**Background**

A supplier of automated valves for process plants sells ball and butterfly valves with their drives fitted. It needs a spring-return pneumatic quarter-turn actuator under its own name, built by a contract manufacturer. Air closes the valve, clockwise seen from above. When the air fails, springs open it without any other energy.

**Goals**

- With air at 6 bar, give the valve at least 25 N m throughout the 90 degree turn.
- On springs alone, give at least 8 N m at the start of the return and 4 N m at its end.
- For stiffer valves, allow at least twice that return torque without new tooling.
- Let the user set each end position by 5 degrees either way.
- Last 500,000 cycles.
- A fitter must be able to open it without a loaded spring flying out. The shaft must stay in under pressure even if its outer retainer is missing.

**Constraints**

- Volume: 10,000 a year. It is a middle-priced product, so cost counts, but not above reliability.
- Supply: filtered air at 6 bar, 8 at most. The drive must carry 51 N m against a jammed valve.
- Surroundings: -20 to 80 °C, damp and dusty, with washdown. Plant dust must stay out of the mechanism.
- Size: at most 200 mm long, 110 mm wide and 125 mm high from the valve face, shaft included. Mass: at most 2.7 kg.
- Valve side, ISO 5211: F05 (four M6 on a 50 mm circle, 35 mm centring) and F07 (four M8 on 70 mm). The stem is a 14 mm square, fitted straight or at 45 degrees.
- Air side: NAMUR pilot valve, two G1/8 ports 24 mm apart, M5 holes in rows 32 mm apart.
- Top, VDI/VDE 3845: four M5 on 80 x 30 mm; shaft end 20 mm above the housing, with a 4 mm slot and an M6 thread.

The designer's answer:

## What the valve asks of springs and air

The hardest moment is the end of the spring return, where the springs are weakest. I allow 1.5 N m for friction, so they must still give 5.5 N m there. They are strongest when the air has finished its stroke, so the air must supply 25 N m plus the full spring torque.

The other load case is 8 bar with the shaft held, by a jammed valve or by its own stop.

## Two pistons, small springs, stops on the shaft

| Choice | Option | Outcome |
|---|---|---|
| Drive | Two opposed pistons with racks on one pinion | Chosen: the rack forces form a couple |
| | One piston, same pinion | Needs an 83 mm bore. With 14.5 mm walls and the 20 mm shaft end it is 132 mm high, over the limit. A larger pinion saves height, but the whole rack force still bears on the shaft |
| Return | Several small coils at each end | Chosen: torque is set by their number |
| | One large coil at each end | Every torque needs another coil |
| | Spiral spring on the shaft | Takes the place of the switch box or the valve |
| End stops | Two screws against a cam on the shaft | Chosen: both ends are set from one side |
| | Screws in the end caps | They catch the pistons' outward stroke only |

The pinion has 16 teeth of module 1.5, so the racks work at 12 mm and travel 18.85 mm for 90 degrees. Four springs take up to 11.2 N m, so the air must make 36.2 N m. With 7% lost, that asks for 36,200 / (2 x 0.6 x 0.93 x 12) = 2,700 mm² a piston, or a 59 mm bore. I take 63 mm, which gives 41.7 N m.

## Springs that stay caged

Each piston and cap has six pockets on a 19 mm radius, and two are filled. A coil of 2.1 mm valve spring wire, 15.6 mm outside, gives 127 N at rest and 234 N at 90 degrees. Four of them at 12 mm make 6.1 and 11.2 N m.

A pin through two cups holds each coil as a cartridge. Loose, it is 2.5 mm longer than fitted. With the pistons held out at 95 degrees by a jammed valve, the springs push the cap 19.9 + 2.5 = 22.4 mm before they let go of it. M6 x 20 screws, which reach 12 mm into the body, would come free 10.4 mm too soon, and the springs could throw the cap at the fitter. The cap screws are therefore M6 x 35, threaded to the head, and their threads in the body 28 mm deep: they reach 27 mm in and still hold by 27 - 22.4 = 4.6 mm.

The wire is the weak spot. At 234 N it sees 8 x 234 x 13.5 / (π x 2.1³) = 870 MPa, and about 1,060 MPa with the coil's curvature. I estimate that this is only just inside the fatigue limit. A coil of 19 mm would have a proper margin, but six pockets on this radius are only 19 mm apart.

## Keeping the shaft in, and stopping it

The lower shaft seat is 27.5 mm and the upper 18.5 mm, so 8 bar pushes the shaft down with 0.8 x (594 - 269) = 260 N. A circlip, shim and thrust ring carry this on top. If the circlip is missing, a 3.4 mm key rib on each rack runs in a 5 mm groove round the pinion and overlaps its teeth by 3 mm. Even at 95 degrees the racks reach 3 mm past the axis, so the ribs never leave the groove. At least 9 mm of each then holds, at 260 / (2 x 3.4 x 9) = 4 MPa of shear, where A380 bears about 190.

The outer thrust ring lies outside the shaft's seals, where dust and washdown would reach it. A rubber dust cap therefore snaps into a groove above the circlip. Its bore is moulded 0.8 mm narrower than the shaft, so that it seals there and turns with it. Its lip, 0.5 mm thick, runs on the body and is bent up by 0.6 mm, so it stays down when the shaft rises by its 0.45 mm of float.

The stop screws press on the cam 10.5 mm from the axis. At 8 bar the closed stop takes (55.7 - 11.2) / 0.0105 = 4.2 kN, on about 15 mm of M6 thread. The cam sits on the pinion's own teeth, turned down to 24.2 mm. Two flats set its angle; they lie at 45 degrees, so that whole teeth stand on the line of the push.

That push loads the upper bearing band with 4,235 x 59.2 / 71.3 = 3.5 kN, or 37 MPa. This is high for acetal, which has only about half its strength at 80 °C. Some creep is expected, and 0.15 mm is left before the shaft touches its seat. A wider band or a metal-backed bush must therefore be worked out before release.

The shaft is weakest at the inner end of its star socket, where 1.9 mm of wall stays outside the corners. Taken as a 22.8 x 19 mm tube, it sees 42 MPa at 51 N m, which is little for 42CrMo4, even if the socket's corners treble it.

## Air paths in a narrow body

Only the chamber between the pistons is pressurised. Air there drives them apart and closes the valve clockwise, seen from above. The spring chambers breathe through a 3.5 mm passage along the extrusion to port 4, so the body needs no open vent. The pilot valve must feed them its exhaust on the return, or they draw in plant air.

Beside the bore the body wall is 5 mm, too thin for 8 mm of M5 thread. A separate 14 mm plate therefore carries the pilot valve's holes. Its own screws sit higher, where the wall is about 16 mm.

## Pieces and how they are made

| Piece | Material | Process | What it asks of the shape |
|---|---|---|---|
| Body | Aluminium 6063-T6 | Extruded, sawn, machined, bore burnished, anodised | One section from end to end |
| End caps | Aluminium A380 | Die cast, joint face milled, powder coated | Draft, 3 mm walls |
| Air plate | Aluminium A380 | Die cast, machined, painted | Cored from behind |
| Pistons with racks | Aluminium A380 | Die cast, head turned | Teeth cast to size; pockets on a slide |
| Pinion | 42CrMo4 | Turned, hobbed, milled, broached, nickel plated | Run-out below the teeth |
| Stop cam | Sintered steel | Pressed, sintered, hardened | Spline pressed in |
| Bands, thrust rings, pads, cups | Acetal | Injection moulded | Thin walls |
| Piston seals | Polyurethane (TPU) | Injection moulded | Plain band |
| Dust cap | Rubber | Moulded | Thin lip, for little drag |
| Springs | Valve spring steel | Coiled, ground, peened, preset, coated | Ground ends |
| Preload pins | Brass C260 | Cold headed, tail flared in assembly | Hollow tail |

At 10,000 a year, casting the rack with its piston saves a part, a joint and the cutting of teeth. An extruded body gives a bore without casting pores, and only a die for its section.

Two acetal pads behind each rack share with the piston's seal the force that parts the teeth, 2,319 x tan 20° = 840 N at 8 bar. O-rings, screws, washers, lock nuts, shim and circlip are bought; the metal ones are stainless.

## Assembly and service

1. Make up the cartridges: pin, cups and spring, then flare the pin.
2. With the body valve face up, put in the inner thrust ring, lay the cam on it, and push the shaft, with its bands and O-rings on, through both.
3. Fit the outer ring, shim, circlip and dust cap on top.
4. Set the shaft to 135 degrees, bring each piston, with its seals and pads on, to its first tooth, and push both home together.
5. Fit the stop screws with their O-rings, washers and nuts.
6. Stand each end up in turn, add its cartridges, press the cap by hand to within 3 mm of the body and screw it down. If it stays 20 mm off, a cartridge is on the rim of its 17.5 mm pocket, and the long screws would start all the same.
7. Fit the air plate, set the stops and test for leaks.

For service, the caps come off with one hex key. The actuator has no cables or hoses of its own.

## Check against the brief

| Target | Verdict |
|---|---|
| 25 N m on air at 6 bar | Met by calculation: 41.7 - 11.5 = 30.2 N m at 95 degrees, the worst place |
| 8 and 4 N m on springs | To be tested: about 9.4 and 4.6 N m after 1.8 and 1.5 N m of friction, and 4.3 with the stop set to -5 degrees |
| Twice the return torque | Met: eight cartridges double it, and twelve fit. Eight leave 19 N m on air, short of 25. Is that enough for the buyer's stiffer valves, or can they have 7 bar, which gives 48.7 - 23 = 25.7 N m if no more than 7% is lost? That loss must first be measured |
| Ends set by 5 degrees | Met: -5 to 5 and 85 to 95 degrees |
| 8 bar, 51 N m | To be tested: the shaft is safe, but the cast rack teeth are estimated near their yield. Their root stress, notch included, must first be worked out; if it is too high, they need a coarser module or a stronger alloy |
| 500,000 cycles | To be tested: springs, upper band and rack teeth are the weak spots, and the teeth's fatigue is still to be worked out. If the springs fail, 19 mm of unused length can go into longer caps and more coils |
| -20 to 80 °C | To be tested: cold seals drag more on the springs, and heat softens the upper band |
| Dust and washdown | To be tested: joints have O-rings, the dust cap covers the outer thrust ring, and only the air ports open outward. The cap's drag must be measured too, as the springs have only 0.3 N m to spare |
| 200 x 110 x 125 mm | Met: 180.4 x 95.5 x 112 mm; 97 mm wide with a stop backed off |
| 2.7 kg | Met: 2.35 kg |
| Valve, air and top interfaces | Met but for the centring ring: M6 on 50 mm, M8 on 70 mm, 14.05 mm star socket; G1/8 24 mm apart, M5 rows 32 mm apart; M5 on 80 x 30 mm, shaft end 112 - 92 = 20 mm, 4 mm slot, M6. The 35 mm recess is there, but its ring isn't in the model yet and must be added |
| Springs caged, shaft retained | Met by calculation: key ribs behind the circlip hold the shaft, and the cap screws outlast the push of the springs by 4.6 mm even with the valve jammed shut |
| Middle price | Not costed: pieces, tools and assembly must be priced for 10,000 a year |

design.py (build123d, millimetres) builds the pieces and their assembly, and ends with product, the parts list, where each made piece names the folder of its shop programs. Its other words: bodies: what moves as one, the first standing still; joins: how the copies of a body hold; joints: a tree, each at 0 in the pose drawn; after: joints that move first; holds_by: the pair that keeps a setting, or hand, or load; flexible: thin and springy; stops: copies that meet at the end of a range; couples: gears, screws, belts and cables; springs: their two ends; order: each copy with the way it comes from, and how far; show: about six seconds of the product at work; set: formed after fitting; comes_out: pulls right out; yearly: how many are made in a year; spec: the ratings, loads, sizes and flows of such a product; aside: pushed off its place meanwhile; drives: what moves each axis. Part 1 of 2:

FILE: design.py
"""Spring-return pneumatic rack-and-pinion actuator, 63 mm bore, normally open, with four spring cartridges."""
from math import acos, atan2, cos, degrees, hypot, pi, radians, sin, sqrt, tan

from build123d import *


# Housing; heights count from the valve face
BODY_L, BODY_W, BODY_H = 124.4, 73, 92
AXIS_Z = BODY_H / 2
BEVEL_H, BEVEL_ANGLE, BLEND_R = 10, 15, 3  # runs along the body and on round the caps
BEVEL_W = BEVEL_H * tan(radians(BEVEL_ANGLE))
BORE_D = 63  # fine bored and roller burnished
LEAD_IN, LEAD_ANGLE = 1, 30  # cone at each mouth that a seal passes
PASSAGE_D, PASSAGE_Y, PASSAGE_UP = 3.5, 30.6, 17.6  # lengthwise air passages to the spring chambers
LOWER_SEAT_D, UPPER_SEAT_D = 27.5, 18.5  # only the bands and O-rings touch them
THRUST_D, THRUST_Z = 27, 78.3  # spot face in the roof of the bore; the shaft floats 0.45 between machined faces
CAM_ROOM_D, CAM_ROOM_Z, CAM_ROOM_H = 41.5, 75.8, 8  # lets the cam run 5 deg past its ends
TOP_RECESS_D, TOP_RECESS_H = 25.4, 1.2  # takes the outer thrust ring
SPIGOT_RECESS_D, SPIGOT_RECESS_H = 35, 1.5  # ISO 5211 F05 centring ring, 35 x 3: half lies here, clear of the shaft, and half in the valve's recess
F05_PCD, F07_PCD = 50, 70  # ISO 5211 valve flanges
TOP_PITCH_X, TOP_PITCH_Y = 80, 30  # VDI/VDE 3845 switch box bracket
FEED_D, FEED_2_Z, FEED_4_ASIDE = 3.5, 68.5, 4  # port 2 enters above the rack, port 4 meets the passage

# Tapped holes: major diameter, pitch, tap drill, thread depth, drill depth
CAP_THREAD = (6, 1, 5, 28, 30.5)  # the drill's point stays 2 clear of the F07 holes
F05_THREAD = (6, 1, 5, 9, 12)
F07_THREAD = (8, 1.25, 6.8, 12, 15.5)
TOP_THREAD = (5, 0.8, 4.2, 8, 10.5)
PLATE_THREAD = (5, 0.8, 4.2, 9.5, 11.2)
STOP_THREAD = (6, 1, 5, 23.5, 26)
NAMUR_THREAD = (5, 0.8, 4.2, 8, 9.5)
PORT_THREAD = (9.73, 0.907, 8.8, 7.5, 9)  # G1/8, ISO 228
SHAFT_THREAD = (6, 1, 5, 12, 15)  # VDI/VDE 3845
DRILL_POINT, THREAD_CHAMFER = 140, 0.2

# End cap
CAP_L, CAP_R, CAP_DRAFT, CAP_SIDE_DRAFT = 28, 20, 2, 1.5
CAP_SCREW_Y, CAP_SCREW_UP, CAP_SCREW_L = 26, 36, 35  # so long that they still hold when the springs let go of the cap, even at 95 deg
CAP_SEAT_Z, CAP_SINK_D, CAP_HOLE_D = 8, 10.8, 6.6
CAP_PILOT_D, CAP_PILOT_H, CAP_PILOT_CHAMFER = 62.8, 1.6, 0.2  # the tips of four ribs centre it in the bore
CAP_RIB_R, CAP_RIB_W, CAP_RIB_ANGLE = 27.5, 3, 40
CAP_WALL, CAP_LAND = 3, 1
CAP_SEAL_R, CAP_SEAL_CORNER_R, CAP_SEAL_CORNER_UP = 34, 6.5, 23  # centre line of the O-ring, which takes in the air passages
CAP_RING_D, CAP_RING_Z = 20.4, 7.5  # spring seats, so deep that a cartridge on a rim shows: it keeps the cap 20 off the body
CAP_FUNNEL_D, CAP_TIE_W = 18.4, 3  # a cone at each seat's mouth gathers its cartridge from 1.9 aside; ribs tie two seats to the walls
CAP_HOLLOW_W, CAP_HOLLOW_H, CAP_HOLLOW_UP = 37, 6.8, 39.6  # above and below the seal
FACE_CORD, FACE_GROOVE_W, FACE_GROOVE_H = 1.5, 2, 1.15  # O-rings of caps and plate
STOCK, CORE_DRAFT, CAST_R = 0.5, 2, 0.8  # on the die castings

# Air plate, NAMUR (VDI/VDE 3845)
PLATE_L, PLATE_H, PLATE_T, PLATE_R, PLATE_EDGE_R, PLATE_DRAFT = 70, 41.5, 14, 7, 1, 2
PORT_Z, PORT_PITCH, PORT_BORE_D, NAMUR_PITCH = 60.8, 24, 5.6, 32
PLATE_SCREW_PITCH, PLATE_SCREW_UP, PLATE_SCREW_L = 56, 9, 16
PLATE_SINK_D, PLATE_SINK_H, PLATE_SINK_CHAMFER, PLATE_HOLE_D = 10, 6, 0.3, 5.5
PLATE_DISC_D, PLATE_DISC_H = 5.8, 0.3  # three sunk discs in the rows of the M5 holes
PLATE_SEAL_D, PLATE_SEAL_UP, PLATE_ROOM_D, PLATE_ROOM_H = 14, 3.3, 13, 3
PLATE_WALL = 3.5
PLATE_CORES = [(-28, -7.5, 9, 20), (28, -7.5, 9, 20), (-12.5, -12.5, 15, 10.5), (12.5, -9.3, 15, 4.6), (0, 0, 3.8, 24), (-6, 16, 3.6, 5), (6, -16, 3.6, 5),
               (-21.5, 16, 9, 3.6), (15.5, 16, 21, 3.6), (19.5, -16, 5, 4.6)]  # x, y, width, height
PLATE_PIN_D, PLATE_PIN_X, PLATE_PIN_UP = 2.6, 3, 7  # small cores above each port

# Gearing
MODULE, TEETH, PRESSURE_ANGLE, BACKLASH = 1.5, 16, 20, 0.1
PITCH_R = MODULE * TEETH / 2
TOOTH_PITCH = pi * MODULE
ROOT_R = PITCH_R - 1.25 * MODULE
TURN, OVERTRAVEL = 90, 5
MM_PER_DEG = radians(PITCH_R)

# Pinion
SHAFT_Z0, SHAFT_Z1 = 2, 112
LOWER_D, UPPER_D, SHAFT_CHAMFER = 27, 17.95, 0.5
NECK_Z, NECK_D, TEETH_Z = 25.5, 20, 27.5
RUN_OUT_R = 18  # the collar falls away under the hob's path
COLLAR_Z = NECK_Z - sqrt(RUN_OUT_R ** 2 - (RUN_OUT_R - (LOWER_D - NECK_D) / 2) ** 2)
KEY_GROOVE_W = 5
SPLINE_D, SPLINE_FLATS = 24.2, 21  # the teeth, turned down, carry the cam; two flats let it on in its right place only
SPLINE_FLATS_ANGLE = 45  # they lie under the cam's round quadrants, so that whole teeth take the push of both stops
SHAFT_CORD, SHAFT_GROOVE_W, SHAFT_GROOVE_H = 2, 2.7, 1.6
LOWER_SEAL_Z, LOWER_SEAL_D, UPPER_SEAL_Z, UPPER_SEAL_D = 5.7, 24, 88.5, 15
LOWER_BAND_Z, UPPER_BAND_Z, BAND_W, BAND_T, BAND_PLAY, BAND_GAP = 11.3, 82.6, 6, 1.2, 0.25, 1.2
CLIP_GROOVE_D, CLIP_GROOVE_W, CLIP_T = 17, 1.3, 1.2  # DIN 471 for an 18 shaft
CLIP_BACK, CLIP_LUG, CLIP_EYE_D, CLIP_GAP = 2.4, 3.9, 2, 2.5
DUST_GROOVE_D, DUST_GROOVE_Z, DUST_GROOVE_W = 16.75, 96, 1  # holds the dust cap; too narrow for the circlip to drop in on its way
DUST_ROOF_Z, DUST_ROOF_T, DUST_HUB_T, DUST_R, DUST_WALL = 3.2, 1.2, 1.6, 14, 1
DUST_LIP_R, DUST_LIP_W = 15.6, 0.7  # drawn as it lies on the body; moulded 0.6 lower, so that it follows the shaft's float
TOP_D, TOP_FLATS, TOP_H, TOP_CONE_H, TOP_CHAMFER, FLAT_CHAMFER = 16.2, 12, 13, 1.7, 1, 0.5
SLOT_W, SLOT_H = 4, 4  # VDI/VDE 3845
SOCKET_AF, SOCKET_H, SOCKET_CORNER_D = 14.05, 16.5, 19  # ISO 5211 star for a 14 square
SOCKET_PILOT_D, SOCKET_PILOT_H, SOCKET_MOUTH_D = 15, 18, 19.5  # the mouth is countersunk and leads the stem in

# Cam, thrust rings and stops
STOP_Z, STOP_PITCH, STOP_L = 70.5, 21, 30
CAM_AF, CAM_T, CAM_R, CAM_CORNER, CAM_CHAMFER = 30, 6.5, 14.5, 1.5, 0.3
CAM_LAND = 0.15  # flat beside the chamfer, for the punch's edge
CAM_Z0, CAM_BOSS_D, CAM_BOSS_H, CAM_BOSS_DRAFT = STOP_Z - CAM_T / 2, 27.5, 1.25, 8
CAM_SPLINE_R, CAM_PLAY, CAM_MOUTH_D = 10.8, 0.1, 24.8  # a cone under the spline leads the shaft in
INNER_RING_Z = CAM_Z0 + CAM_T + CAM_BOSS_H
INNER_RING_D, INNER_RING_T, RING_CHAMFER, DIMPLE_D, DIMPLE_R, DIMPLE_H = 26, 2.9, 0.3, 2, 11.2, 0.5
RING_PILOT_D, RING_PILOT_H = SPLINE_FLATS, 1.2  # centres the cam until the shaft is through both
SHOULDER_Z = INNER_RING_Z - RING_PILOT_H - 0.3  # end of the spline
RING_BORE_D, RING_LEAD_IN, OUTER_RING_T = 18.4, 0.6, 1.5  # the upper O-ring passes the lead-in
GATE_FLAT_H = 0.6  # a flat on the outer ring's rim, under the shim, keeps the gate's vestige off the wall of the recess
SHIM_D, SHIM_BORE_D, SHIM_T = 25, 18, 1.2  # DIN 988
SHIM_Z = BODY_H - TOP_RECESS_H + OUTER_RING_T
CLIP_Z = SHIM_Z + SHIM_T
STOP_CORD, STOP_RECESS_D, STOP_RECESS_H, STOP_RECESS_CHAMFER = 1.2, 8.5, 1, 0.4  # the washer squeezes the O-ring 17%, and it fills 83% of the recess
WASHER_T = 1.6

# Piston: z from its outer face toward the pinion, the rack on +y
PISTON_X = 40  # outer face at rest
HEAD_D, HEAD_T, HEAD_DRAFT, HEAD_CHAMFER = 62.4, 14.5, 1.5, 0.8
SEAL_Z, SEAL_W, SEAL_CHAMFER = 7.75, 8.5, 0.3
SEAL_D, SEAL_T = 63.4, 1  # as moulded; the bore closes it on to its O-ring
SEAL_PLAY = 0.15  # it floats this far off its bed and its groove's flanks, so that only the O-ring presses it
SEAL_BED_D = BORE_D - 2 * (SEAL_T + SEAL_PLAY)
VENT_W, VENT_R = 1.6, 30.5  # notches across the lands let the air under the seal
PISTON_CORD, PISTON_GROOVE_D, PISTON_GROOVE_W = 2, 57.8, 2.7  # under the seal; the 57 O-ring is stretched on, and stays squeezed all round when the teeth push the head aside
PISTON_L, RACK_W, RACK_BACK_R, RACK_DRAFT, ROOT_BLEND_R, RACK_CHAMFER = 63, 38.8, 29.5, 1, 1.5, 1.2
RACK_TEETH, RACK_TIP_Y, RACK_ROOT_Y, TOOTH_R, TOOTH_ROOT_R = 6, 10.5, PITCH_R + 1.25 * MODULE, 0.5, 0.7
RACK_GAP_W, KEY_W = 8, 3.4  # the key runs in the pinion's groove against blow-out
KEY_NOSE_W, KEY_NOSE_L = 1.8, 2  # its nose finds the groove and clocks the piston
WEB_R, WEB_Z, WEB_T = 17, 31, 4.5
GUSSET_Y, GUSSET_BLEND_R = -3.5, 4  # its toe on the head; it rises to the rack at 45 deg
RIB_X, RIB_W, RIB_R, RIB_DRAFT, SCOOP_R = (7.5, 18), 3, 1, 3, 15.6  # three scoops leave four ribs of the gusset
BOSS_D, BOSS_Z, BOSS_CORE_D = 13, 18.5, 7
SPINE_W, FLANGE_T, BACK_POCKET_Z, BACK_POCKET_R = 4, 3.2, 15.8, 1.8
PAD_Z, PAD_W, PAD_PLAY, PAD_LAND, PAD_CHAMFER = (39.7, 58.3), 6, 0.15, 1.2, 0.3
PAD_KEY_W, PAD_KEY_H, PAD_CORE_W = 2, 2, 3.8
PAD_LUG_X, PAD_LUG_W, PAD_LUG_H = 12, 3.1, 2  # two lugs in the cores under the pad keep it square
PAD_RELIEF_X, PAD_RELIEF_W, PAD_RELIEF_H = 8.7, 4.6, 0.5
MIDDLE_CORE_D, RIM_CORE_D, RIM_CORE_R = 15.3, 4.5, 24.5

# Spring cartridges: six pockets at each end, two of them filled
POCKET_R = 19
POCKETS, POCKET_D, POCKET_H = 6, 16.1, 12.3
CARTRIDGE_X = BODY_L / 2 + CAP_L - CAP_WALL  # outer end, right on the cap's end wall, which gives the spring the length to last
CARTRIDGE_L = CARTRIDGE_X - PISTON_X + POCKET_H
CUP_D, CUP_HUB_D, CUP_WALL, CUP_DRAFT, CUP_CHAMFER, CUP_FILLET = 15.6, 10.8, 1.4, 0.6, 0.5, 0.45
LONG_CUP_L, SHORT_CUP_L, CUP_FLOOR_T, CUP_PLAY = 27, 6, 2, 0.2
SHORT_FLANGE_T, SHORT_RIM_CHAMFER, LONG_FLANGE_T = 1.8, 0.3, 1.4
SPRING_D, SPRING_WIRE, SPRING_COILS, SPRING_FREE_L = 15.6, 2.1, 14.25, 78.8  # 5.65 N/mm, 127 N at rest and 234 N at 90 deg, solid at 34.1
SPRING_L = CARTRIDGE_L - SHORT_FLANGE_T - LONG_FLANGE_T
PIN_D, PIN_HEAD_D, PIN_HEAD_T, PIN_SLACK = 5, 7, 1.2, 2.5  # a loose cartridge is longer by the slack, so it still pushes at -5 deg
PIN_TAIL_D, PIN_FLARE_D, PIN_FLARE_T, PIN_HOLLOW_D, PIN_HOLLOW_H = 4, 5.6, 0.6, 2.6, 2.2
PIN_SHANK_L = CARTRIDGE_L - SHORT_CUP_L - LONG_CUP_L + CUP_FLOOR_T + PIN_SLACK

ON_FLOOR = (Align.CENTER, Align.CENTER, Align.MIN)
HANGING = (Align.CENTER, Align.CENTER, Align.MAX)
SIDES = (-1, 1)


def slope(angle):
    return tan(radians(angle))


def polar(r, angle):
    return r * cos(radians(angle)), r * sin(radians(angle))


def half_section(points):
    """An outline of (radius, z) points, to be revolved about Z."""
    with BuildSketch(Plane.XZ) as section:
        with BuildLine():
            Polyline(*points, close=True)
        make_face()
    return section.sketch


def turned(points):
    with BuildPart() as part:
        revolve(half_section(points), Axis.Z)
    return part.part


def point_length(d):
    return d / 2 / slope(DRILL_POINT / 2)


def drilled_hole(d, depth):
    return turned([(0, 0), (d / 2, 0), (d / 2, -depth), (0, -depth - point_length(d))])


def tapped_hole(d, pitch, drill, thread_depth, drill_depth):
    return turned([(0, 0), (d / 2 + THREAD_CHAMFER, 0), (d / 2, -THREAD_CHAMFER), (d / 2, -thread_depth), (drill / 2, -thread_depth),
                   (drill / 2, -drill_depth), (0, -drill_depth - point_length(drill))])


def lead_in(d):
    return turned([(0, 0), (d / 2 + LEAD_IN * slope(LEAD_ANGLE), 0), (d / 2, -LEAD_IN), (0, -LEAD_IN)])


def countersink(d, depth):
    """At 45 deg, d across at its mouth."""
    return turned([(0, 0), (d / 2, 0), (d / 2 - depth, -depth), (0, -depth)])


def creases(part):
    """The edges at which two faces meet at an angle."""
    normals = {}
    for face in part.faces():
        for edge in face.edges():
            normals.setdefault(edge, []).append(face.normal_at(edge @ 0.5))
    return ShapeList(edge for edge, pair in normals.items() if pair[0].get_angle(pair[-1]) > 10)


def core_pin(d, floor, mouth, fillet_r=CAST_R):
    """The room that a die's pin leaves: d across at z = floor, wider toward z = mouth."""
    with BuildPart() as pin:
        revolve(half_section([(0, floor), (d / 2, floor), (d / 2 + abs(mouth - floor) * slope(CORE_DRAFT), mouth), (0, mouth)]), Axis.Z)
        if fillet_r:
            fillet(pin.edges().filter_by(GeomType.CIRCLE).sort_by(SortBy.RADIUS)[0], fillet_r)
    return pin.part


def core_pocket(w, h, r, floor, mouth):
    """The same for a pocket with round corners, w by h at its mouth."""
    with BuildPart() as pocket:
        with BuildSketch(Plane.XY.offset(mouth)):
            RectangleRounded(w, h, r)
        extrude(amount=floor - mouth)
        draft(pocket.faces().sort_by(Axis.Z)[1:-1], Plane.XY.offset(mouth), CORE_DRAFT)
        fillet(pocket.edges().group_by(Axis.Z)[-1], CAST_R)
    return pocket.part


def drafted_strip(width, y0, y1, angle):
    """A strip, of that width at y0 and wider by its draft toward y1."""
    wider = width / 2 + abs(y1 - y0) * slope(angle)
    with BuildSketch() as strip:
        with BuildLine():
            Polyline((-width / 2, y0), (width / 2, y0), (wider, y1), (-wider, y1), close=True)
        make_face()
    return strip.sketch


def rooted_rib(width, top, root, angle):
    """A rib's section, of that width at y = top, blended into the wall at y = root."""
    with BuildSketch() as rib:
        add(drafted_strip(width, top, root, angle))
        with Locations((0, root)):
            Rectangle(2 * width + 2 * CAST_R, CAST_R, align=(Align.CENTER, Align.MIN))
        fillet(rib.vertices().filter_by_position(Axis.Y, root - 0.01, root + 0.01).sort_by(Axis.X)[1:-1], CAST_R)
    return rib.sketch


def gear_outline(tip_r, root_r, backlash):
    """The pinion's involute teeth, one of them on +x."""
    base_r = PITCH_R * cos(radians(PRESSURE_ANGLE))

    def half_angle(r):
        roll = acos(min(base_r / r, 1))
        return degrees((TOOTH_PITCH / 2 - backlash) / (2 * PITCH_R) + slope(PRESSURE_ANGLE) - radians(PRESSURE_ANGLE) - tan(roll) + roll)

    radii = [base_r + (tip_r - base_r) * (k / 5) ** 1.5 for k in range(6)]
    step = 360 / TEETH
    with BuildSketch() as gear:
        with BuildLine():
            for middle in (k * step for k in range(TEETH)):
                for side in SIDES:
                    flank = [polar(r, middle + side * half_angle(r)) for r in radii]
                    Line(polar(root_r, middle + side * half_angle(root_r)), flank[0])
                    Spline(*flank)
                ThreePointArc(*(polar(tip_r, middle + k * half_angle(tip_r)) for k in (-1, 0, 1)))
                ThreePointArc(*(polar(root_r, middle + a) for a in (half_angle(root_r), step / 2, step - half_angle(root_r))))
        make_face()
    return gear.sketch


# Faces of the body, each with its z pointing outward, and the holes in them
BASE = Plane((0, 0, 0), (1, 0, 0), (0, 0, -1))
TOP = Plane((0, 0, BODY_H), (1, 0, 0), (0, 0, 1))
AIR_SIDE = Plane((0, -BODY_W / 2, PORT_Z), (1, 0, 0), (0, -1, 0))
STOP_SIDE = Plane((0, BODY_W / 2, STOP_Z), (-1, 0, 0), (0, 1, 0))
ENDS = [Plane((side * BODY_L / 2, 0, AXIS_Z), (0, side, 0), (side, 0, 0)) for side in SIDES]
CAP_SCREWS = [(a * CAP_SCREW_Y, b * CAP_SCREW_UP) for a, b in ((-1, -1), (1, 1), (1, -1), (-1, 1))]
F05_HOLES, F07_HOLES = ([polar(pcd / 2, 45 + 90 * k) for k in range(4)] for pcd in (F05_PCD, F07_PCD))
TOP_HOLES = [(a * TOP_PITCH_X / 2, b * TOP_PITCH_Y / 2) for a, b in ((-1, -1), (1, -1), (1, 1), (-1, 1))]
STOP_HOLES = [(side * STOP_PITCH / 2, 0) for side in SIDES]
PLATE_SCREWS = [(side * PLATE_SCREW_PITCH / 2, PLATE_SCREW_UP) for side in SIDES]
PORTS = [(side * PORT_PITCH / 2, 0) for side in SIDES]
PLATE_SEALS = [(x, PLATE_SEAL_UP) for x, _ in PORTS]
NAMUR_HOLES = [(a * PORT_PITCH / 2, b * NAMUR_PITCH / 2) for a, b in ((-1, 1), (0, 1), (0, -1), (1, -1))]
PLATE_DISCS = [(a * PORT_PITCH / 2, b * NAMUR_PITCH / 2) for a, b in ((1, 1), (-1, -1), (2, -1))]
FEED_2, FEED_2_H = (-PORT_PITCH / 2, FEED_2_Z - PORT_Z), BODY_W / 2 - CAM_AF / 2 - 3
FEED_4, FEED_4_H = (PORT_PITCH / 2 + FEED_4_ASIDE, AXIS_Z + PASSAGE_UP - PORT_Z), BODY_W / 2 - PASSAGE_Y


def body_section():
    """The extrusion's outline, about the bore's axis."""
    with BuildSketch() as section:
        w, h = BODY_W / 2, BODY_H / 2
        side = [(w - BEVEL_W, -h), (w, BEVEL_H - h), (w, h - BEVEL_H), (w - BEVEL_W, h)]
        Polygon(*side, *((-x, -y) for x, y in side), align=None)
        fillet(section.vertices(), BLEND_R)
    return section.sketch


def make_body():
    with BuildPart() as body:
        with BuildSketch(ENDS[0]):
            add(body_section())
            Circle(BORE_D / 2, mode=Mode.SUBTRACT)
            with Locations(*((side * PASSAGE_Y, PASSAGE_UP) for side in SIDES)):
                Circle(PASSAGE_D / 2, mode=Mode.SUBTRACT)
        extrude(amount=-BODY_L)
        # Ends
        with Locations(*ENDS):
            add(lead_in(BORE_D), mode=Mode.SUBTRACT)
            with Locations(*CAP_SCREWS):
                add(tapped_hole(*CAP_THREAD), mode=Mode.SUBTRACT)
        # Shaft seats and the cam's room
        Cylinder(SPIGOT_RECESS_D / 2, SPIGOT_RECESS_H, align=ON_FLOOR, mode=Mode.SUBTRACT)
        Cylinder(LOWER_SEAT_D / 2, AXIS_Z, align=ON_FLOOR, mode=Mode.SUBTRACT)
        Cylinder(THRUST_D / 2, THRUST_Z, align=ON_FLOOR, mode=Mode.SUBTRACT)
        Cylinder(UPPER_SEAT_D / 2, BODY_H, align=ON_FLOOR, mode=Mode.SUBTRACT)
        with Locations((0, 0, CAM_ROOM_Z)):
            Cylinder(CAM_ROOM_D / 2, CAM_ROOM_H, align=HANGING, mode=Mode.SUBTRACT)
        for d, z in ((LOWER_SEAT_D, SPIGOT_RECESS_H), (UPPER_SEAT_D, THRUST_Z)):
            with Locations(BASE.offset(-z)):
                add(lead_in(d), mode=Mode.SUBTRACT)
        # Valve face
        with Locations(BASE):
            for holes, thread in ((F05_HOLES, F05_THREAD), (F07_HOLES, F07_THREAD)):
                with Locations(*holes):
                    add(tapped_hole(*thread), mode=Mode.SUBTRACT)
        # Top face
        with Locations(TOP):
            Cylinder(TOP_RECESS_D / 2, TOP_RECESS_H, align=HANGING, mode=Mode.SUBTRACT)
            with Locations(*TOP_HOLES):
                add(tapped_hole(*TOP_THREAD), mode=Mode.SUBTRACT)
        # Seat of the air plate
        with Locations(AIR_SIDE):
            with Locations(*PLATE_SCREWS):
                add(tapped_hole(*PLATE_THREAD), mode=Mode.SUBTRACT)
            for place, depth in ((FEED_2, FEED_2_H), (FEED_4, FEED_4_H)):
                with Locations(place):
                    add(drilled_hole(FEED_D, depth), mode=Mode.SUBTRACT)
        # Stop screws
        with Locations(STOP_SIDE):
            with Locations(*STOP_HOLES):
                add(tapped_hole(*STOP_THREAD), mode=Mode.SUBTRACT)
                Cylinder(STOP_RECESS_D / 2, STOP_RECESS_H, align=HANGING, mode=Mode.SUBTRACT)
                add(countersink(STOP_RECESS_D + 2 * STOP_RECESS_CHAMFER, STOP_RECESS_CHAMFER), mode=Mode.SUBTRACT)
    return body.part


def cap_skin():
    """The cap's outside, z outward from the joint face, with the stock on that face."""
    run_on = 2 * BLEND_R
    with BuildPart() as skin:
        with BuildSketch(Plane.YZ) as side_view:
            edge = [(BODY_H / 2 - z * slope(CAP_DRAFT), z) for z in (-run_on, CAP_L)]
            Polygon(*edge, *((-y, z) for y, z in reversed(edge)), align=None)
            fillet(side_view.vertices().group_by(Axis.Y)[-1], CAP_R)
        extrude(amount=BODY_W, both=True)
        with BuildSketch(Plane.XZ):
            edge = [(BODY_W / 2 - z * slope(CAP_SIDE_DRAFT), z) for z in (-2 * run_on, 2 * CAP_L)]
            Polygon(*edge, *((-x, z) for x, z in reversed(edge)), align=None)
        extrude(amount=BODY_H, both=True, mode=Mode.INTERSECT)
        for k in (0, -1):
            flank = skin.faces().sort_by(Axis.X)[k]
            chamfer(flank.edges().sort_by(Axis.Z)[1:], BEVEL_H, BEVEL_W, reference=flank)
        fillet([e for e in skin.edges() if e.center().Z > 0 and e.bounding_box().size.X < 1], BLEND_R)
        split(bisect_by=Plane.XY.offset(-STOCK), keep=Keep.TOP)
    return skin.part


def cap_seal_arcs(offset=0):
    """The O-ring's way, anticlockwise: each arc as its radius, start, middle and end; straights join them."""
    x, y = CAP_SEAL_R - CAP_SEAL_CORNER_R, CAP_SEAL_CORNER_UP
    leave = 2 * degrees(atan2(y, x))
    upper = [((x, y), CAP_SEAL_CORNER_R, 0, leave), ((0, 0), CAP_SEAL_R, leave, 180 - leave), ((-x, y), CAP_SEAL_CORNER_R, 180 - leave, 180)]
    return [(r + offset, *((Vector(centre) + Vector(polar(r + offset, a))) * way for a in (start, (start + end) / 2, end)))
            for way in (1, -1) for centre, r, start, end in upper]


def cap_seal_path(offset=0):
    arcs = cap_seal_arcs(offset)
    with BuildLine() as path:
        for arc, following in zip(arcs, arcs[1:] + arcs[:1]):
            ThreePointArc(*arc[1:])
            Line(arc[-1], following[1])
    return path.wire()


def cap_rib():
    """Along +x, from the spring seats into the wall; its tip is the pilot."""
    tip, foot = CAP_PILOT_D / 2 + STOCK, CAP_L - CAP_WALL + 0.5
    with BuildPart() as rib:
        with BuildSketch(Plane.XZ):
            Polygon((CAP_RIB_R, -CAP_PILOT_H), (tip, -CAP_PILOT_H), (tip + 0.1, -STOCK), (CAP_SEAL_R + CAP_SEAL_CORNER_R, -STOCK), (CAP_SEAL_R + CAP_SEAL_CORNER_R, foot),
                    (POCKET_R, foot), (POCKET_R, CAP_RING_Z + 0.5), (CAP_RIB_R - 1, CAP_RING_Z + 0.5), align=None)
        extrude(amount=2 * CAP_RIB_W, both=True)
        extrude(Plane.YZ * rooted_rib(CAP_RIB_W, -CAP_PILOT_H, CAP_L - CAP_WALL, CORE_DRAFT), BODY_H, both=True, mode=Mode.INTERSECT)
    return rib.part


def cap_casting():
    wall_z = CAP_L - CAP_WALL
    with BuildPart() as hollows:
        with BuildSketch(Plane.XY.offset(-STOCK)):
            add(Face(cap_seal_path(-FACE_GROOVE_W / 2 - CAP_LAND)))
        extrude(amount=CAP_L, dir=(0, 0, 1), taper=CORE_DRAFT)
        with GridLocations(0, 2 * CAP_HOLLOW_UP, 1, 2):
            add(core_pocket(CAP_HOLLOW_W, CAP_HOLLOW_H, 2, CAP_L, -STOCK))
        with BuildSketch(Plane.YZ):
            RectangleRounded(BODY_H - 2 * CAP_WALL + 1, 2 * wall_z, CAP_R - CAP_WALL + 1)
        extrude(amount=BODY_W, both=True, mode=Mode.INTERSECT)
        fillet(creases(hollows.solids().sort_by(SortBy.VOLUME)[-1]).filter_by_position(Axis.Z, CAP_L / 2, CAP_L), CAST_R)
    with BuildPart() as seat:
        r = CAP_RING_D / 2 + (wall_z - CAP_RING_Z) * slope(CORE_DRAFT)
        revolve(half_section([(0, CAP_RING_Z), (CAP_RING_D / 2, CAP_RING_Z), (r, wall_z), (r + CAST_R, wall_z), (r + CAST_R, wall_z + 0.5), (0, wall_z + 0.5)]), Axis.Z)
        top, root = seat.edges().filter_by(GeomType.CIRCLE).sort_by(SortBy.RADIUS)[:2]
        fillet(root, 0.9 * CAST_R)
        fillet(top, 0.3)
    with BuildPart() as tie:
        with BuildSketch(Plane.YZ.offset(POCKET_R + CAP_FUNNEL_D / 2)):
            add(rooted_rib(CAP_TIE_W, CAP_RING_Z + 0.5, wall_z, CORE_DRAFT))
        extrude(amount=CAP_WALL + 1, dir=(1, 0, 0))
    with BuildPart() as pocket:
        revolve(half_section([(0, CAP_RING_Z), (CAP_FUNNEL_D / 2, CAP_RING_Z), (0, CAP_RING_Z + CAP_FUNNEL_D / 2 / slope(LEAD_ANGLE))]), Axis.Z)
        add(core_pin(POCKET_D, wall_z, 0, 0.4))
    with BuildPart() as cap:
        add(cap_skin())
        add(hollows.part, mode=Mode.SUBTRACT)
        # Spring seats on the end wall, tied to the corners by ribs
        with PolarLocations(POCKET_R, POCKETS):
            add(seat.part)
        with Locations(*(Rotation(0, 0, turn + side * CAP_RIB_ANGLE) for turn in (0, 180) for side in SIDES)):
            add(cap_rib())
        with PolarLocations(0, 2):
            add(tie.part)
        with PolarLocations(POCKET_R, POCKETS):
            add(pocket.part, mode=Mode.SUBTRACT)
        # Screw seats, and cored leads for their holes
        with Locations(*CAP_SCREWS):
            add(core_pin(CAP_SINK_D, CAP_SEAT_Z, CAP_L, 0.3), mode=Mode.SUBTRACT)
            add(core_pin(CAP_HOLE_D - 2.5 * STOCK, -STOCK, CAP_SEAT_Z, 0), mode=Mode.SUBTRACT)
    return cap.part


def make_end_cap():
    with BuildPart() as cap:
        add(cap_casting())
        # Joint face and pilots
        r, c = CAP_PILOT_D / 2, CAP_PILOT_CHAMFER
        revolve(half_section([(r, 0), (r, c - CAP_PILOT_H), (r - c, -CAP_PILOT_H), (BODY_H, -CAP_PILOT_H), (BODY_H, 0)]), Axis.Z, mode=Mode.SUBTRACT)
        # O-ring groove
        with BuildSketch():
            add(Face(cap_seal_path(FACE_GROOVE_W / 2), [cap_seal_path(-FACE_GROOVE_W / 2)]))
        extrude(amount=FACE_GROOVE_H, dir=(0, 0, 1), mode=Mode.SUBTRACT)
        with Locations(*CAP_SCREWS):
            Cylinder(CAP_HOLE_D / 2, CAP_L, align=ON_FLOOR, mode=Mode.SUBTRACT)
    return cap.part


def plate_casting():
    """z outward from the body, the origin between the ports."""
    sink_z = PLATE_T - PLATE_SINK_H
    with BuildPart() as plate:
        with BuildSketch(Plane.XY.offset(-STOCK)):
            RectangleRounded(PLATE_L, PLATE_H, PLATE_R)
        extrude(amount=PLATE_T + STOCK, taper=PLATE_DRAFT)
        fillet(plate.edges().group_by(Axis.Z)[-1], PLATE_EDGE_R)
        # Cored from behind
        for x, y, w, h in PLATE_CORES:
            with Locations((x, y)):
                add(core_pocket(w, h, min(w, h) / 2.5, PLATE_T - PLATE_WALL, -STOCK), mode=Mode.SUBTRACT)
        with Locations(*PLATE_SEALS):
            add(core_pin(PLATE_ROOM_D, PLATE_ROOM_H, -STOCK, 0.3), mode=Mode.SUBTRACT)
        with Locations(*((x + side * PLATE_PIN_X, PLATE_PIN_UP) for x, _ in PORTS for side in SIDES)):
            add(core_pin(PLATE_PIN_D, PLATE_T - PLATE_WALL, 0), mode=Mode.SUBTRACT)
        # Screw seats, and leads for the holes that are drilled
        with Locations(*PLATE_SCREWS):
            add(core_pin(PLATE_SINK_D - 2 * PLATE_SINK_H * slope(CORE_DRAFT), sink_z, PLATE_T, 0.3), mode=Mode.SUBTRACT)
            add(core_pin(PLATE_HOLE_D - 2.5 * STOCK, -STOCK, sink_z, 0), mode=Mode.SUBTRACT)
        with Locations(Plane.XY.offset(PLATE_T)):
            with Locations(*PLATE_SCREWS):
                add(countersink(PLATE_SINK_D + 2 * PLATE_SINK_CHAMFER, 2 * PLATE_SINK_CHAMFER), mode=Mode.SUBTRACT)
            with Locations(*PLATE_DISCS):
                add(countersink(PLATE_DISC_D, PLATE_DISC_H), mode=Mode.SUBTRACT)
        for holes, (_, _, drill, _, depth) in ((PORTS, PORT_THREAD), (NAMUR_HOLES, NAMUR_THREAD)):
            with Locations(*holes):
                add(core_pin(drill - 2.5 * STOCK, PLATE_T - depth + STOCK, PLATE_T), mode=Mode.SUBTRACT)
    return plate.part


def make_air_plate():
    with BuildPart() as plate:
        add(plate_casting())
        split(bisect_by=Plane.XY, keep=Keep.TOP)
        with Locations(*PLATE_SEALS):
            Cylinder(PLATE_SEAL_D / 2 + FACE_CORD, FACE_GROOVE_H, align=ON_FLOOR, mode=Mode.SUBTRACT)
        with Locations(Plane.XY.offset(PLATE_T)):
            with Locations(*PORTS):
                add(tapped_hole(*PORT_THREAD), mode=Mode.SUBTRACT)
                Hole(PORT_BORE_D / 2)
            with Locations(*NAMUR_HOLES):
                add(tapped_hole(*NAMUR_THREAD), mode=Mode.SUBTRACT)
            with Locations(*PLATE_SCREWS):
                Hole(PLATE_HOLE_D / 2)
    return plate.part


# Grooves in the pinion: floor diameter, lower edge, width
LOWER_GROOVES = [(LOWER_SEAT_D - 2 * SHAFT_GROOVE_H, LOWER_SEAL_Z - SHAFT_GROOVE_W / 2, SHAFT_GROOVE_W),
                 (LOWER_SEAT_D - BAND_PLAY - 2 * BAND_T, LOWER_BAND_Z - BAND_W / 2 - 0.1, BAND_W + 0.2)]
UPPER_GROOVES = [(UPPER_SEAT_D - BAND_PLAY - 2 * BAND_T, UPPER_BAND_Z - BAND_W / 2 - 0.1, BAND_W + 0.2),
                 (UPPER_SEAT_D - 2 * SHAFT_GROOVE_H, UPPER_SEAL_Z - SHAFT_GROOVE_W / 2, SHAFT_GROOVE_W),
                 (CLIP_GROOVE_D, CLIP_Z + CLIP_T / 2 - CLIP_GROOVE_W / 2, CLIP_GROOVE_W),
                 (DUST_GROOVE_D, DUST_GROOVE_Z, DUST_GROOVE_W)]
KEY_GROOVE = (NECK_D, AXIS_Z - KEY_GROOVE_W / 2, KEY_GROOVE_W)
FLATS_Z = SHAFT_Z1 - TOP_H


def socket_corners():
    """Two squares at 45 deg, their corners cut back."""
    half, reach = SOCKET_AF / 2, SOCKET_CORNER_D / 2
    cut = 45 - degrees(acos(half / reach))
    return [point for k in range(8) for point in (polar(reach, 45 * k - cut), polar(reach, 45 * k + cut), polar(half / cos(pi / 8), 45 * k + 22.5))]


def make_pinion():
    low, up, top, c = LOWER_D / 2, UPPER_D / 2, TOP_D / 2, SHAFT_CHAMFER
    with BuildPart() as pinion:
        revolve(half_section([
            (0, SHAFT_Z0), (low - c, SHAFT_Z0), (low, SHAFT_Z0 + c), (low, CAM_Z0),
            (SPLINE_D / 2, CAM_Z0), (SPLINE_D / 2, SHOULDER_Z - c), (SPLINE_D / 2 - c, SHOULDER_Z), (up, SHOULDER_Z),
            (up, FLATS_Z - TOP_CONE_H), (top, FLATS_Z), (top, SHAFT_Z1 - TOP_CHAMFER), (top - TOP_CHAMFER, SHAFT_Z1), (0, SHAFT_Z1)]), Axis.Z)
        for d, z, w in (*LOWER_GROOVES, KEY_GROOVE, *UPPER_GROOVES):
            revolve(half_section([(d / 2, z), (LOWER_D, z), (LOWER_D, z + w), (d / 2, z + w)]), Axis.Z, mode=Mode.SUBTRACT)
        # Teeth, and the hob's run-out below them
        with BuildSketch(Plane.XZ):
            with Locations((NECK_D / 2 + RUN_OUT_R, NECK_Z)):
                Circle(RUN_OUT_R)
                Rectangle(RUN_OUT_R, RUN_OUT_R, align=(Align.MAX, Align.MIN))
            Rectangle(LOWER_D, TEETH_Z, align=Align.MIN, mode=Mode.INTERSECT)
        revolve(axis=Axis.Z, mode=Mode.SUBTRACT)
        with BuildSketch(Plane.XY.offset(TEETH_Z)):
            Circle(LOWER_D)
            add(gear_outline(PITCH_R + MODULE, ROOT_R, BACKLASH), mode=Mode.SUBTRACT)
        extrude(amount=SHOULDER_Z - TEETH_Z, mode=Mode.SUBTRACT)
        # Flats that clock the cam
        with Locations(Location((0, 0, CAM_Z0), (0, 0, SPLINE_FLATS_ANGLE))):
            with GridLocations(0, SPLINE_FLATS + CAM_T, 1, 2):
                Box(LOWER_D, CAM_T, CAM_T, align=ON_FLOOR, mode=Mode.SUBTRACT)
        # Flats, slot and thread for a switch box
        with BuildSketch(Plane.YZ):
            for side in SIDES:
                flat = TOP_FLATS / 2
                Polygon(*((side * y, z) for y, z in ((flat, FLATS_Z), (TOP_D, FLATS_Z), (TOP_D, SHAFT_Z1), (flat - FLAT_CHAMFER, SHAFT_Z1), (flat, SHAFT_Z1 - FLAT_CHAMFER))[::side]), align=None)
        extrude(amount=TOP_D, both=True, mode=Mode.SUBTRACT)
        with Locations((0, 0, SHAFT_Z1)):
            Box(LOWER_D, SLOT_W, SLOT_H, align=HANGING, mode=Mode.SUBTRACT)
            add(tapped_hole(*SHAFT_THREAD), mode=Mode.SUBTRACT)
        # Star socket for the valve's stem
        with Locations(BASE.offset(-SHAFT_Z0)):
            add(drilled_hole(SOCKET_PILOT_D, SOCKET_PILOT_H), mode=Mode.SUBTRACT)
            add(countersink(SOCKET_MOUTH_D, SOCKET_MOUTH_D / 4), mode=Mode.SUBTRACT)
        with BuildSketch(Plane.XY.offset(SHAFT_Z0)):
            Polygon(*socket_corners(), align=None)
        extrude(amount=SOCKET_H, mode=Mode.SUBTRACT)
    return pinion.part


def cam_outline():
    """Two lobes meet the stop screws; between them the cam is round and passes their tips."""
    half, leave = CAM_AF / 2, degrees(acos(CAM_R / (CAM_AF / 2)))
    with BuildSketch() as outline:
        with BuildLine():
            for side in SIDES:
                lobe = [polar(CAM_R, -leave), (half, 0), (half, half - CAM_CORNER), (half - CAM_CORNER, half), (0, half), polar(CAM_R, 90 + leave)]
                Polyline(*((side * x, side * y) for x, y in lobe))
                ThreePointArc(*(polar(side * CAM_R, a) for a in (90 + leave, 135, 180 - leave)))
        make_face()
    return outline.sketch


def cam_spline():
    with BuildSketch() as spline:
        add(gear_outline(SPLINE_D / 2 + CAM_PLAY, CAM_SPLINE_R, BACKLASH - 2 * CAM_PLAY))
        Rectangle(CAM_AF, SPLINE_FLATS + 2 * CAM_PLAY, rotation=SPLINE_FLATS_ANGLE, mode=Mode.INTERSECT)
    return spline.sketch


def make_stop_cam():
    with BuildPart() as crown:
        extrude(offset(cam_outline(), -CAM_LAND, kind=Kind.INTERSECTION, mode=Mode.PRIVATE), CAM_T, dir=(0, 0, 1))
        chamfer(crown.edges().group_by(Axis.Z)[-1], CAM_CHAMFER)
    with BuildPart() as cam:
        extrude(cam_outline(), CAM_T - CAM_CHAMFER)
        add(crown.part)
        r, top = CAM_BOSS_D / 2, CAM_T + CAM_BOSS_H
        revolve(half_section([(0, CAM_T), (r + CAM_BOSS_H * slope(CAM_BOSS_DRAFT), CAM_T), (r, top), (0, top)]), Axis.Z)
        extrude(cam_spline(), 2 * CAM_T, dir=(0, 0, 1), mode=Mode.SUBTRACT)
        revolve(half_section([(0, 0), (CAM_MOUTH_D / 2, 0), (0, CAM_MOUTH_D / 2 * slope(LEAD_ANGLE))]), Axis.Z, mode=Mode.SUBTRACT)
    return cam.part


def ring(outer_d, inner_d, height):
    with BuildPart() as part:
        with BuildSketch():
            Circle(outer_d / 2)
            Circle(inner_d / 2, mode=Mode.SUBTRACT)
        extrude(amount=height)
    return part.part


def bearing_band(seat_d):
    """Split, so that it springs into its groove."""
    with BuildPart() as band:
        with BuildSketch():
            Circle((seat_d - BAND_PLAY) / 2)
            Circle((seat_d - BAND_PLAY) / 2 - BAND_T, mode=Mode.SUBTRACT)
            Rectangle(BAND_GAP, seat_d, align=(Align.CENTER, Align.MAX), mode=Mode.SUBTRACT)
        extrude(amount=BAND_W / 2, both=True)
    return band.part


def make_upper_band():
    return bearing_band(UPPER_SEAT_D)


def make_lower_band():
    return bearing_band(LOWER_SEAT_D)


def make_inner_thrust_ring():
    with BuildPart() as thrust:
        add(ring(INNER_RING_D, RING_BORE_D, INNER_RING_T))
        with Locations((0, 0, -RING_PILOT_H)):
            add(ring(RING_PILOT_D, RING_BORE_D, RING_PILOT_H))
        chamfer(thrust.edges().group_by(Axis.Z)[0].sort_by(SortBy.RADIUS)[0], RING_LEAD_IN)
        chamfer([thrust.edges().group_by(Axis.Z)[k].sort_by(SortBy.RADIUS)[-1] for k in (0, -1)], RING_CHAMFER)
        with Locations((0, 0, INNER_RING_T)):
            with PolarLocations(DIMPLE_R, 2, 90):
                Hole(DIMPLE_D / 2, DIMPLE_H)  # grease pockets
    return thrust.part


def make_outer_thrust_ring():
    with BuildPart() as thrust:
        add(ring(SHIM_D, RING_BORE_D, OUTER_RING_T))
        split(bisect_by=Plane.ZX.offset(SHIM_D / 2 - GATE_FLAT_H), keep=Keep.BOTTOM)
    return thrust.part


def make_dust_cap():
    """z from the body's top face, on which its lip runs; a bead in the shaft's groove holds it.
    Drawn as stretched on the shaft: bore and bead are moulded 0.8 narrower, to grip and seal."""
    bore, bead, inner, tip = UPPER_D / 2, DUST_GROOVE_D / 2, DUST_R - DUST_WALL, DUST_LIP_R - DUST_LIP_W
    low, top = DUST_GROOVE_Z - BODY_H + 0.05, FLATS_Z - TOP_CONE_H - BODY_H
    high = low + DUST_GROOVE_W - 0.1
    return turned([(bore, DUST_ROOF_Z), (bore, low), (bead, low), (bead, high), (bore, high), (bore, top), (bore + DUST_HUB_T, top),
                   (DUST_R, DUST_ROOF_Z + DUST_ROOF_T), (DUST_R, DUST_LIP_R - DUST_R), (DUST_LIP_R, 0), (tip, 0), (inner, tip - inner), (inner, DUST_ROOF_Z)])


def rack_section():
    """Across the rack: widest on the parting line, its back round like the bore."""
    with BuildSketch() as section:
        add(drafted_strip(RACK_W - BORE_D * slope(RACK_DRAFT), BORE_D / 2, 0, RACK_DRAFT))
        Circle(RACK_BACK_R, mode=Mode.INTERSECT)
    return section.sketch


WEB_Y = RACK_ROOT_Y - WEB_R
RACK_END = Plane((0, RACK_TIP_Y, PISTON_L), z_dir=(0, slope(RACK_DRAFT), 1))


def toothed_side(depth):
    """In side view, all that lies on the pinion's side of the web and the rack, and that deep into them."""
    r = WEB_R + depth
    with BuildSketch(Plane.YZ) as side:
        with BuildLine():
            Polyline((WEB_Y, WEB_Z - r), (WEB_Y, 2 * PISTON_L), (WEB_Y + r, 2 * PISTON_L), (WEB_Y + r, WEB_Z))
            RadiusArc((WEB_Y + r, WEB_Z), (WEB_Y, WEB_Z - r), r)
        make_face()
    return side.sketch


def head_face(y):
    """The head's inner face falls away from the parting line."""
    return y, HEAD_T - abs(y) * slope(HEAD_DRAFT)


def rack_teeth():
    def half_tooth(y):
        return TOOTH_PITCH / 4 - BACKLASH / 2 + (y - PITCH_R) * slope(PRESSURE_ANGLE)

    with BuildPart() as teeth:
        with BuildSketch(Plane.YZ) as profile:
            with Locations(*((0, PISTON_X + (k - 0.5) * TOOTH_PITCH) for k in range(RACK_TEETH))):
                flank = [(y, half_tooth(y)) for y in (RACK_ROOT_Y, RACK_TIP_Y)]
                Polygon(*flank, *((y, -z) for y, z in reversed(flank)), align=None)
            with Locations((RACK_ROOT_Y, WEB_Z)):
                Rectangle(1, PISTON_L, align=Align.MIN)
            for k, r in ((0, TOOTH_R), (-1, TOOTH_ROOT_R)):
                fillet(profile.vertices().filter_by_position(Axis.Y, WEB_Z + 1, PISTON_L + 1).group_by(Axis.X)[k], r)
        extrude(amount=RACK_W, both=True)
        extrude(drafted_strip(RACK_GAP_W, RACK_ROOT_Y, 0, RIB_DRAFT), 2 * PISTON_L, dir=(0, 0, 1), mode=Mode.SUBTRACT)
        extrude(rack_section(), 2 * PISTON_L, dir=(0, 0, 1), mode=Mode.INTERSECT)
    return teeth.part


def rack_key():
    with BuildPart() as key:
        for width, z in ((KEY_W, HEAD_T), (KEY_W, PISTON_L - KEY_NOSE_L), (KEY_NOSE_W, PISTON_L)):
            with BuildSketch(Plane.XY.offset(z)):
                add(rooted_rib(width, RACK_TIP_Y, RACK_ROOT_Y, RIB_DRAFT))
        loft(ruled=True)
    return key.part


def rack_pockets():
    width, back, clear = RACK_W / 2 - FLANGE_T - SPINE_W / 2, BORE_D / 2, PAD_W / 2 + PAD_LAND
    with BuildPart() as pockets:
        with BuildSketch(Plane.XZ.offset(-back)):
            under_pads = [(z - PAD_CORE_W / 2, z + PAD_CORE_W / 2) for z in PAD_Z]
            for start, end in ((BACK_POCKET_Z, PAD_Z[0] - clear), (PAD_Z[0] + clear, PAD_Z[1] - clear), *under_pads):
                with Locations((0, (start + end) / 2)):
                    with GridLocations(SPINE_W + width, 0, 2, 1):
                        RectangleRounded(width, end - start, BACK_POCKET_R)
        extrude(amount=back - PITCH_R / 2, taper=CORE_DRAFT)
        extrude(toothed_side(WEB_T), RACK_W, both=True, mode=Mode.SUBTRACT)
        fillet(creases(pockets.part).filter_by_position(Axis.Y, 0, RACK_BACK_R), TOOTH_R)
    return pockets.part

def gusset_scoop(left, right):
    """Between the ribs at x = left and right; a disc with rounded edges, about the web's axis."""
    with BuildPart() as scoop:
        with BuildSketch(Plane((0, WEB_Y, WEB_Z), (1, 0, 0), (0, -1, 0))) as section:
            with Locations(((left + right) / 2, 0)):
                add(drafted_strip(right - left - RIB_W - CAST_R, SCOOP_R, 0, 2 * RIB_DRAFT))
            fillet(section.vertices().group_by(Axis.Y)[-1], ROOT_BLEND_R)
        revolve(axis=Axis((0, WEB_Y, WEB_Z), (1, 0, 0)))
    return scoop.part


def piston_boss():
    """In the middle of the head, tied to the web."""
    with BuildPart() as boss:
        with BuildSketch(Plane.XY.offset(HEAD_T - 1)):
            Circle(BOSS_D / 2)
            add(drafted_strip(BOSS_D, 0, PITCH_R, RIB_DRAFT))
        extrude(amount=BOSS_Z)
        split(bisect_by=Plane((0, 0, BOSS_Z), z_dir=(0, -slope(CORE_DRAFT), 1)), keep=Keep.BOTTOM)
        fillet(boss.faces().sort_by(Axis.Z)[-1].edges(), CAST_R)
    return boss.part


def piston_cores(mouth=0):
    """Spring pockets and lightening holes, open toward the outer face."""
    with BuildPart() as cores:
        with PolarLocations(POCKET_R, POCKETS, 90, rotate=False):
            add(core_pin(POCKET_D, POCKET_H, mouth, 0.4))
        add(core_pin(MIDDLE_CORE_D, POCKET_H, mouth))
        add(core_pin(BOSS_CORE_D, BOSS_Z - PLATE_WALL, mouth))
        with PolarLocations(RIM_CORE_R, POCKETS):
            add(core_pin(RIM_CORE_D - 0.5, POCKET_H, mouth))
    return cores.part


def piston_casting():
    ribs = sorted(side * x for side in SIDES for x in RIB_X)
    with BuildPart() as piston:
        # Head and rack, blended together, and alike on both sides of the parting line
        with BuildSketch(Plane.YZ):
            Polygon((0, -STOCK), (BORE_D, -STOCK), head_face(BORE_D), head_face(0), align=None)
        extrude(amount=BORE_D, both=True)
        extrude(rack_section(), PISTON_L + 1, dir=(0, 0, 1))
        fillet([e for e in creases(piston.part) if e.is_interior], ROOT_BLEND_R)
        mirror(about=Plane.XZ)
        # The pinion's side is cut back to the roots of the teeth and the gusset
        with BuildSketch(Plane.YZ) as side_view:
            toe = head_face(GUSSET_Y)
            heel = (RACK_ROOT_Y, toe[1] + RACK_ROOT_Y - GUSSET_Y)
            Polygon(head_face(-BORE_D), toe, heel, (RACK_ROOT_Y, 2 * PISTON_L), (-BORE_D, 2 * PISTON_L), align=None)
            fillet([side_view.vertices().sort_by_distance(point)[0] for point in (toe, heel)], GUSSET_BLEND_R)
        extrude(amount=RACK_W, both=True, mode=Mode.SUBTRACT)
        add([gusset_scoop(left, right) for left, right in zip(ribs, ribs[1:])], mode=Mode.SUBTRACT)
        fillet(creases(piston.part).filter_by_position(Axis.X, ribs[0], ribs[-1]).filter_by_position(Axis.Z, HEAD_T, heel[1]), RIB_R)
        add([piston_boss(), rack_teeth(), rack_key()])
        # Rim of the head, with its notches
        with BuildSketch():
            Circle(HEAD_D / 2 + STOCK)
            for side in SIDES:
                add(drafted_strip(VENT_W, side * VENT_R, side * BORE_D, LEAD_ANGLE), mode=Mode.SUBTRACT)
        extrude(amount=2 * PISTON_L, both=True, mode=Mode.INTERSECT)
        # End of the rack, its pockets, and a notch for each pad's key
        split(bisect_by=RACK_END, keep=Keep.BOTTOM)
        chamfer(piston.faces().filter_by(RACK_END).sort_by(SortBy.AREA)[-1].edges().sort_by(Axis.Y)[-1], RACK_CHAMFER)
        add(rack_pockets(), mode=Mode.SUBTRACT)
        with Locations(*((0, RACK_BACK_R, z) for z in PAD_Z)):
            Box(PAD_KEY_W + 2 * PAD_PLAY, 2 * (PAD_KEY_H + PAD_PLAY), PAD_CORE_W + 2 * PAD_PLAY, mode=Mode.SUBTRACT)
        add(piston_cores(-STOCK), mode=Mode.SUBTRACT)
    return piston.part


# Grooves in the head: floor diameter, edge nearest the outer face, width
HEAD_GROOVES = [(SEAL_BED_D, SEAL_Z - SEAL_W / 2 - SEAL_PLAY, SEAL_W + 2 * SEAL_PLAY), (PISTON_GROOVE_D, SEAL_Z - PISTON_GROOVE_W / 2, PISTON_GROOVE_W)]


def make_piston():
    r = HEAD_D / 2
    with BuildPart() as piston:
        add(piston_casting())
        revolve(half_section([(0, 0), (r - HEAD_CHAMFER * slope(LEAD_ANGLE), 0), (r, HEAD_CHAMFER), (r, HEAD_T + 1), (BORE_D, HEAD_T + 1), (BORE_D, -1), (0, -1)]), Axis.Z, mode=Mode.SUBTRACT)
        for d, z, w in HEAD_GROOVES:
            revolve(half_section([(d / 2, z), (BORE_D, z), (BORE_D, z + w), (d / 2, z + w)]), Axis.Z, mode=Mode.SUBTRACT)
    return piston.part


def make_piston_pad():
    r = BORE_D / 2 - PAD_PLAY
    with BuildPart() as pad:
        with BuildSketch():
            Circle(r)
            with GridLocations(2 * PAD_RELIEF_X, 0, 2, 1):
                Rectangle(PAD_RELIEF_W, 2 * BORE_D, mode=Mode.SUBTRACT)
            Circle(r - PAD_RELIEF_H)
            Circle(RACK_BACK_R, mode=Mode.SUBTRACT)
            Rectangle(RACK_W - 0.8, BORE_D, align=(Align.CENTER, Align.MIN), mode=Mode.INTERSECT)
        extrude(amount=PAD_W / 2, both=True)
        c, half = PAD_CHAMFER, PAD_W / 2
        revolve(half_section([(0, -half), (r - c, -half), (r + c, 2 * c - half), (r + c, half - 2 * c), (r - c, half), (0, half)]), Axis.Z, mode=Mode.INTERSECT)
        # Key and lugs
        with Locations((0, RACK_BACK_R - PAD_KEY_H)):
            Box(PAD_KEY_W, PAD_KEY_H + 1, PAD_CORE_W, align=(Align.CENTER, Align.MIN, Align.CENTER))
        with Locations(*((side * PAD_LUG_X, sqrt(RACK_BACK_R ** 2 - PAD_LUG_X ** 2) - PAD_LUG_H) for side in SIDES)):
            Box(PAD_LUG_W, PAD_LUG_H + 1, PAD_LUG_W, align=(Align.CENTER, Align.MIN, Align.CENTER))
    return pad.part


def make_piston_seal():
    inner, outer, half, c = SEAL_D / 2 - SEAL_T, SEAL_D / 2, SEAL_W / 2, SEAL_CHAMFER
    with BuildPart() as seal:
        revolve(half_section([(inner, -half), (outer - c, -half), (outer, c - half), (outer, half - c), (outer - c, half), (inner, half)]), Axis.Z)
    return seal.part


def spring_cup(length, flange_t, hole_d):
    """z from the face that stands in the pocket."""
    def hub(z):
        return CUP_HUB_D / 2 - (z - flange_t) * slope(CUP_DRAFT)

    r, c, floor = CUP_D / 2, CUP_CHAMFER, length - CUP_FLOOR_T
    with BuildPart() as cup:
        with BuildSketch(Plane.XZ) as section:
            root, corner = (hub(flange_t), flange_t), (hub(floor) - CUP_WALL, floor)
            Polygon((hub(0) - CUP_WALL, 0), (r - c, 0), (r, c), (r, flange_t), root, (hub(length - 3 * c), length - 3 * c),
                    (hub(length) - c, length), (hole_d / 2, length), (hole_d / 2, floor), corner, align=None)
            fillet([section.vertices().sort_by_distance(point)[0] for point in (root, corner)], CUP_FILLET)
        revolve(axis=Axis.Z)
    return cup.part


def make_long_cup():
    return spring_cup(LONG_CUP_L, LONG_FLANGE_T, PIN_D + CUP_PLAY)


def make_short_cup():
    with BuildPart() as cup:
        add(spring_cup(SHORT_CUP_L, SHORT_FLANGE_T, PIN_TAIL_D + CUP_PLAY))
        chamfer(cup.edges().filter_by(GeomType.CIRCLE).group_by(SortBy.RADIUS)[-1].sort_by(Axis.Z)[-1], SHORT_RIM_CHAMFER)
    return cup.part


def make_spring():
    return ring(SPRING_D, SPRING_D - 2 * SPRING_WIRE, SPRING_L)


def make_preload_pin():
    """A shoulder rivet, z from its shoulder toward its head; the hollow tail is flared over the short cup."""
    tail, head = -CUP_FLOOR_T - PIN_FLARE_T, PIN_SHANK_L + PIN_HEAD_T
    with BuildPart() as pin:
        revolve(half_section([
            (0, tail + PIN_HOLLOW_H), (PIN_HOLLOW_D / 2, tail + PIN_HOLLOW_H), (PIN_HOLLOW_D / 2, -CUP_FLOOR_T), (PIN_HOLLOW_D / 2 + PIN_FLARE_T, tail),
            (PIN_FLARE_D / 2, tail), (PIN_FLARE_D / 2, -CUP_FLOOR_T), (PIN_TAIL_D / 2, -CUP_FLOOR_T), (PIN_TAIL_D / 2, 0), (PIN_D / 2, 0),
            (PIN_D / 2, PIN_SHANK_L), (PIN_HEAD_D / 2, PIN_SHANK_L), (PIN_HEAD_D / 2, head), (0, head)]), Axis.Z)
    return pin.part


# Bought parts
def o_ring(bore, cord):
    with BuildPart() as seal:
        Torus((bore + cord) / 2, cord / 2)
    return seal.part


def make_piston_o_ring():
    """Stretched into its groove, midway between the floor and the seal."""
    return o_ring((PISTON_GROOVE_D + SEAL_D) / 2 - SEAL_T - PISTON_CORD, PISTON_CORD)


def make_cap_o_ring():
    path = cap_seal_path()
    with BuildPart() as seal:
        with BuildSketch(Plane(path @ 0, z_dir=path % 0)):
            Circle(FACE_CORD / 2)
        sweep(path=path)
    return seal.part


def hex_socket(key, top, depth):
    with BuildPart() as socket:
        with BuildSketch(Plane.XY.offset(top)):
            RegularPolygon(key / 2, 6, major_radius=False)
        extrude(amount=-depth)
        with Locations((0, 0, top)):
            add(drilled_hole(0.95 * key, depth))
    return socket.part


def socket_screw(d, length, head_d, key):
    with BuildPart() as screw:
        Cylinder(head_d / 2, d, align=ON_FLOOR)
        Cylinder(d / 2, length, align=HANGING)
        chamfer([screw.edges().filter_by(GeomType.CIRCLE).sort_by(Axis.Z)[k] for k in (0, -1)], 0.5)
        add(hex_socket(key, d, 0.55 * d), mode=Mode.SUBTRACT)
    return screw.part


def make_stop_screw():
    with BuildPart() as screw:
        Cylinder(STOP_THREAD[0] / 2, STOP_L, align=HANGING)
        chamfer(screw.edges().filter_by(GeomType.CIRCLE), 0.6)
        add(hex_socket(3, 0, 3.5), mode=Mode.SUBTRACT)
    return screw.part
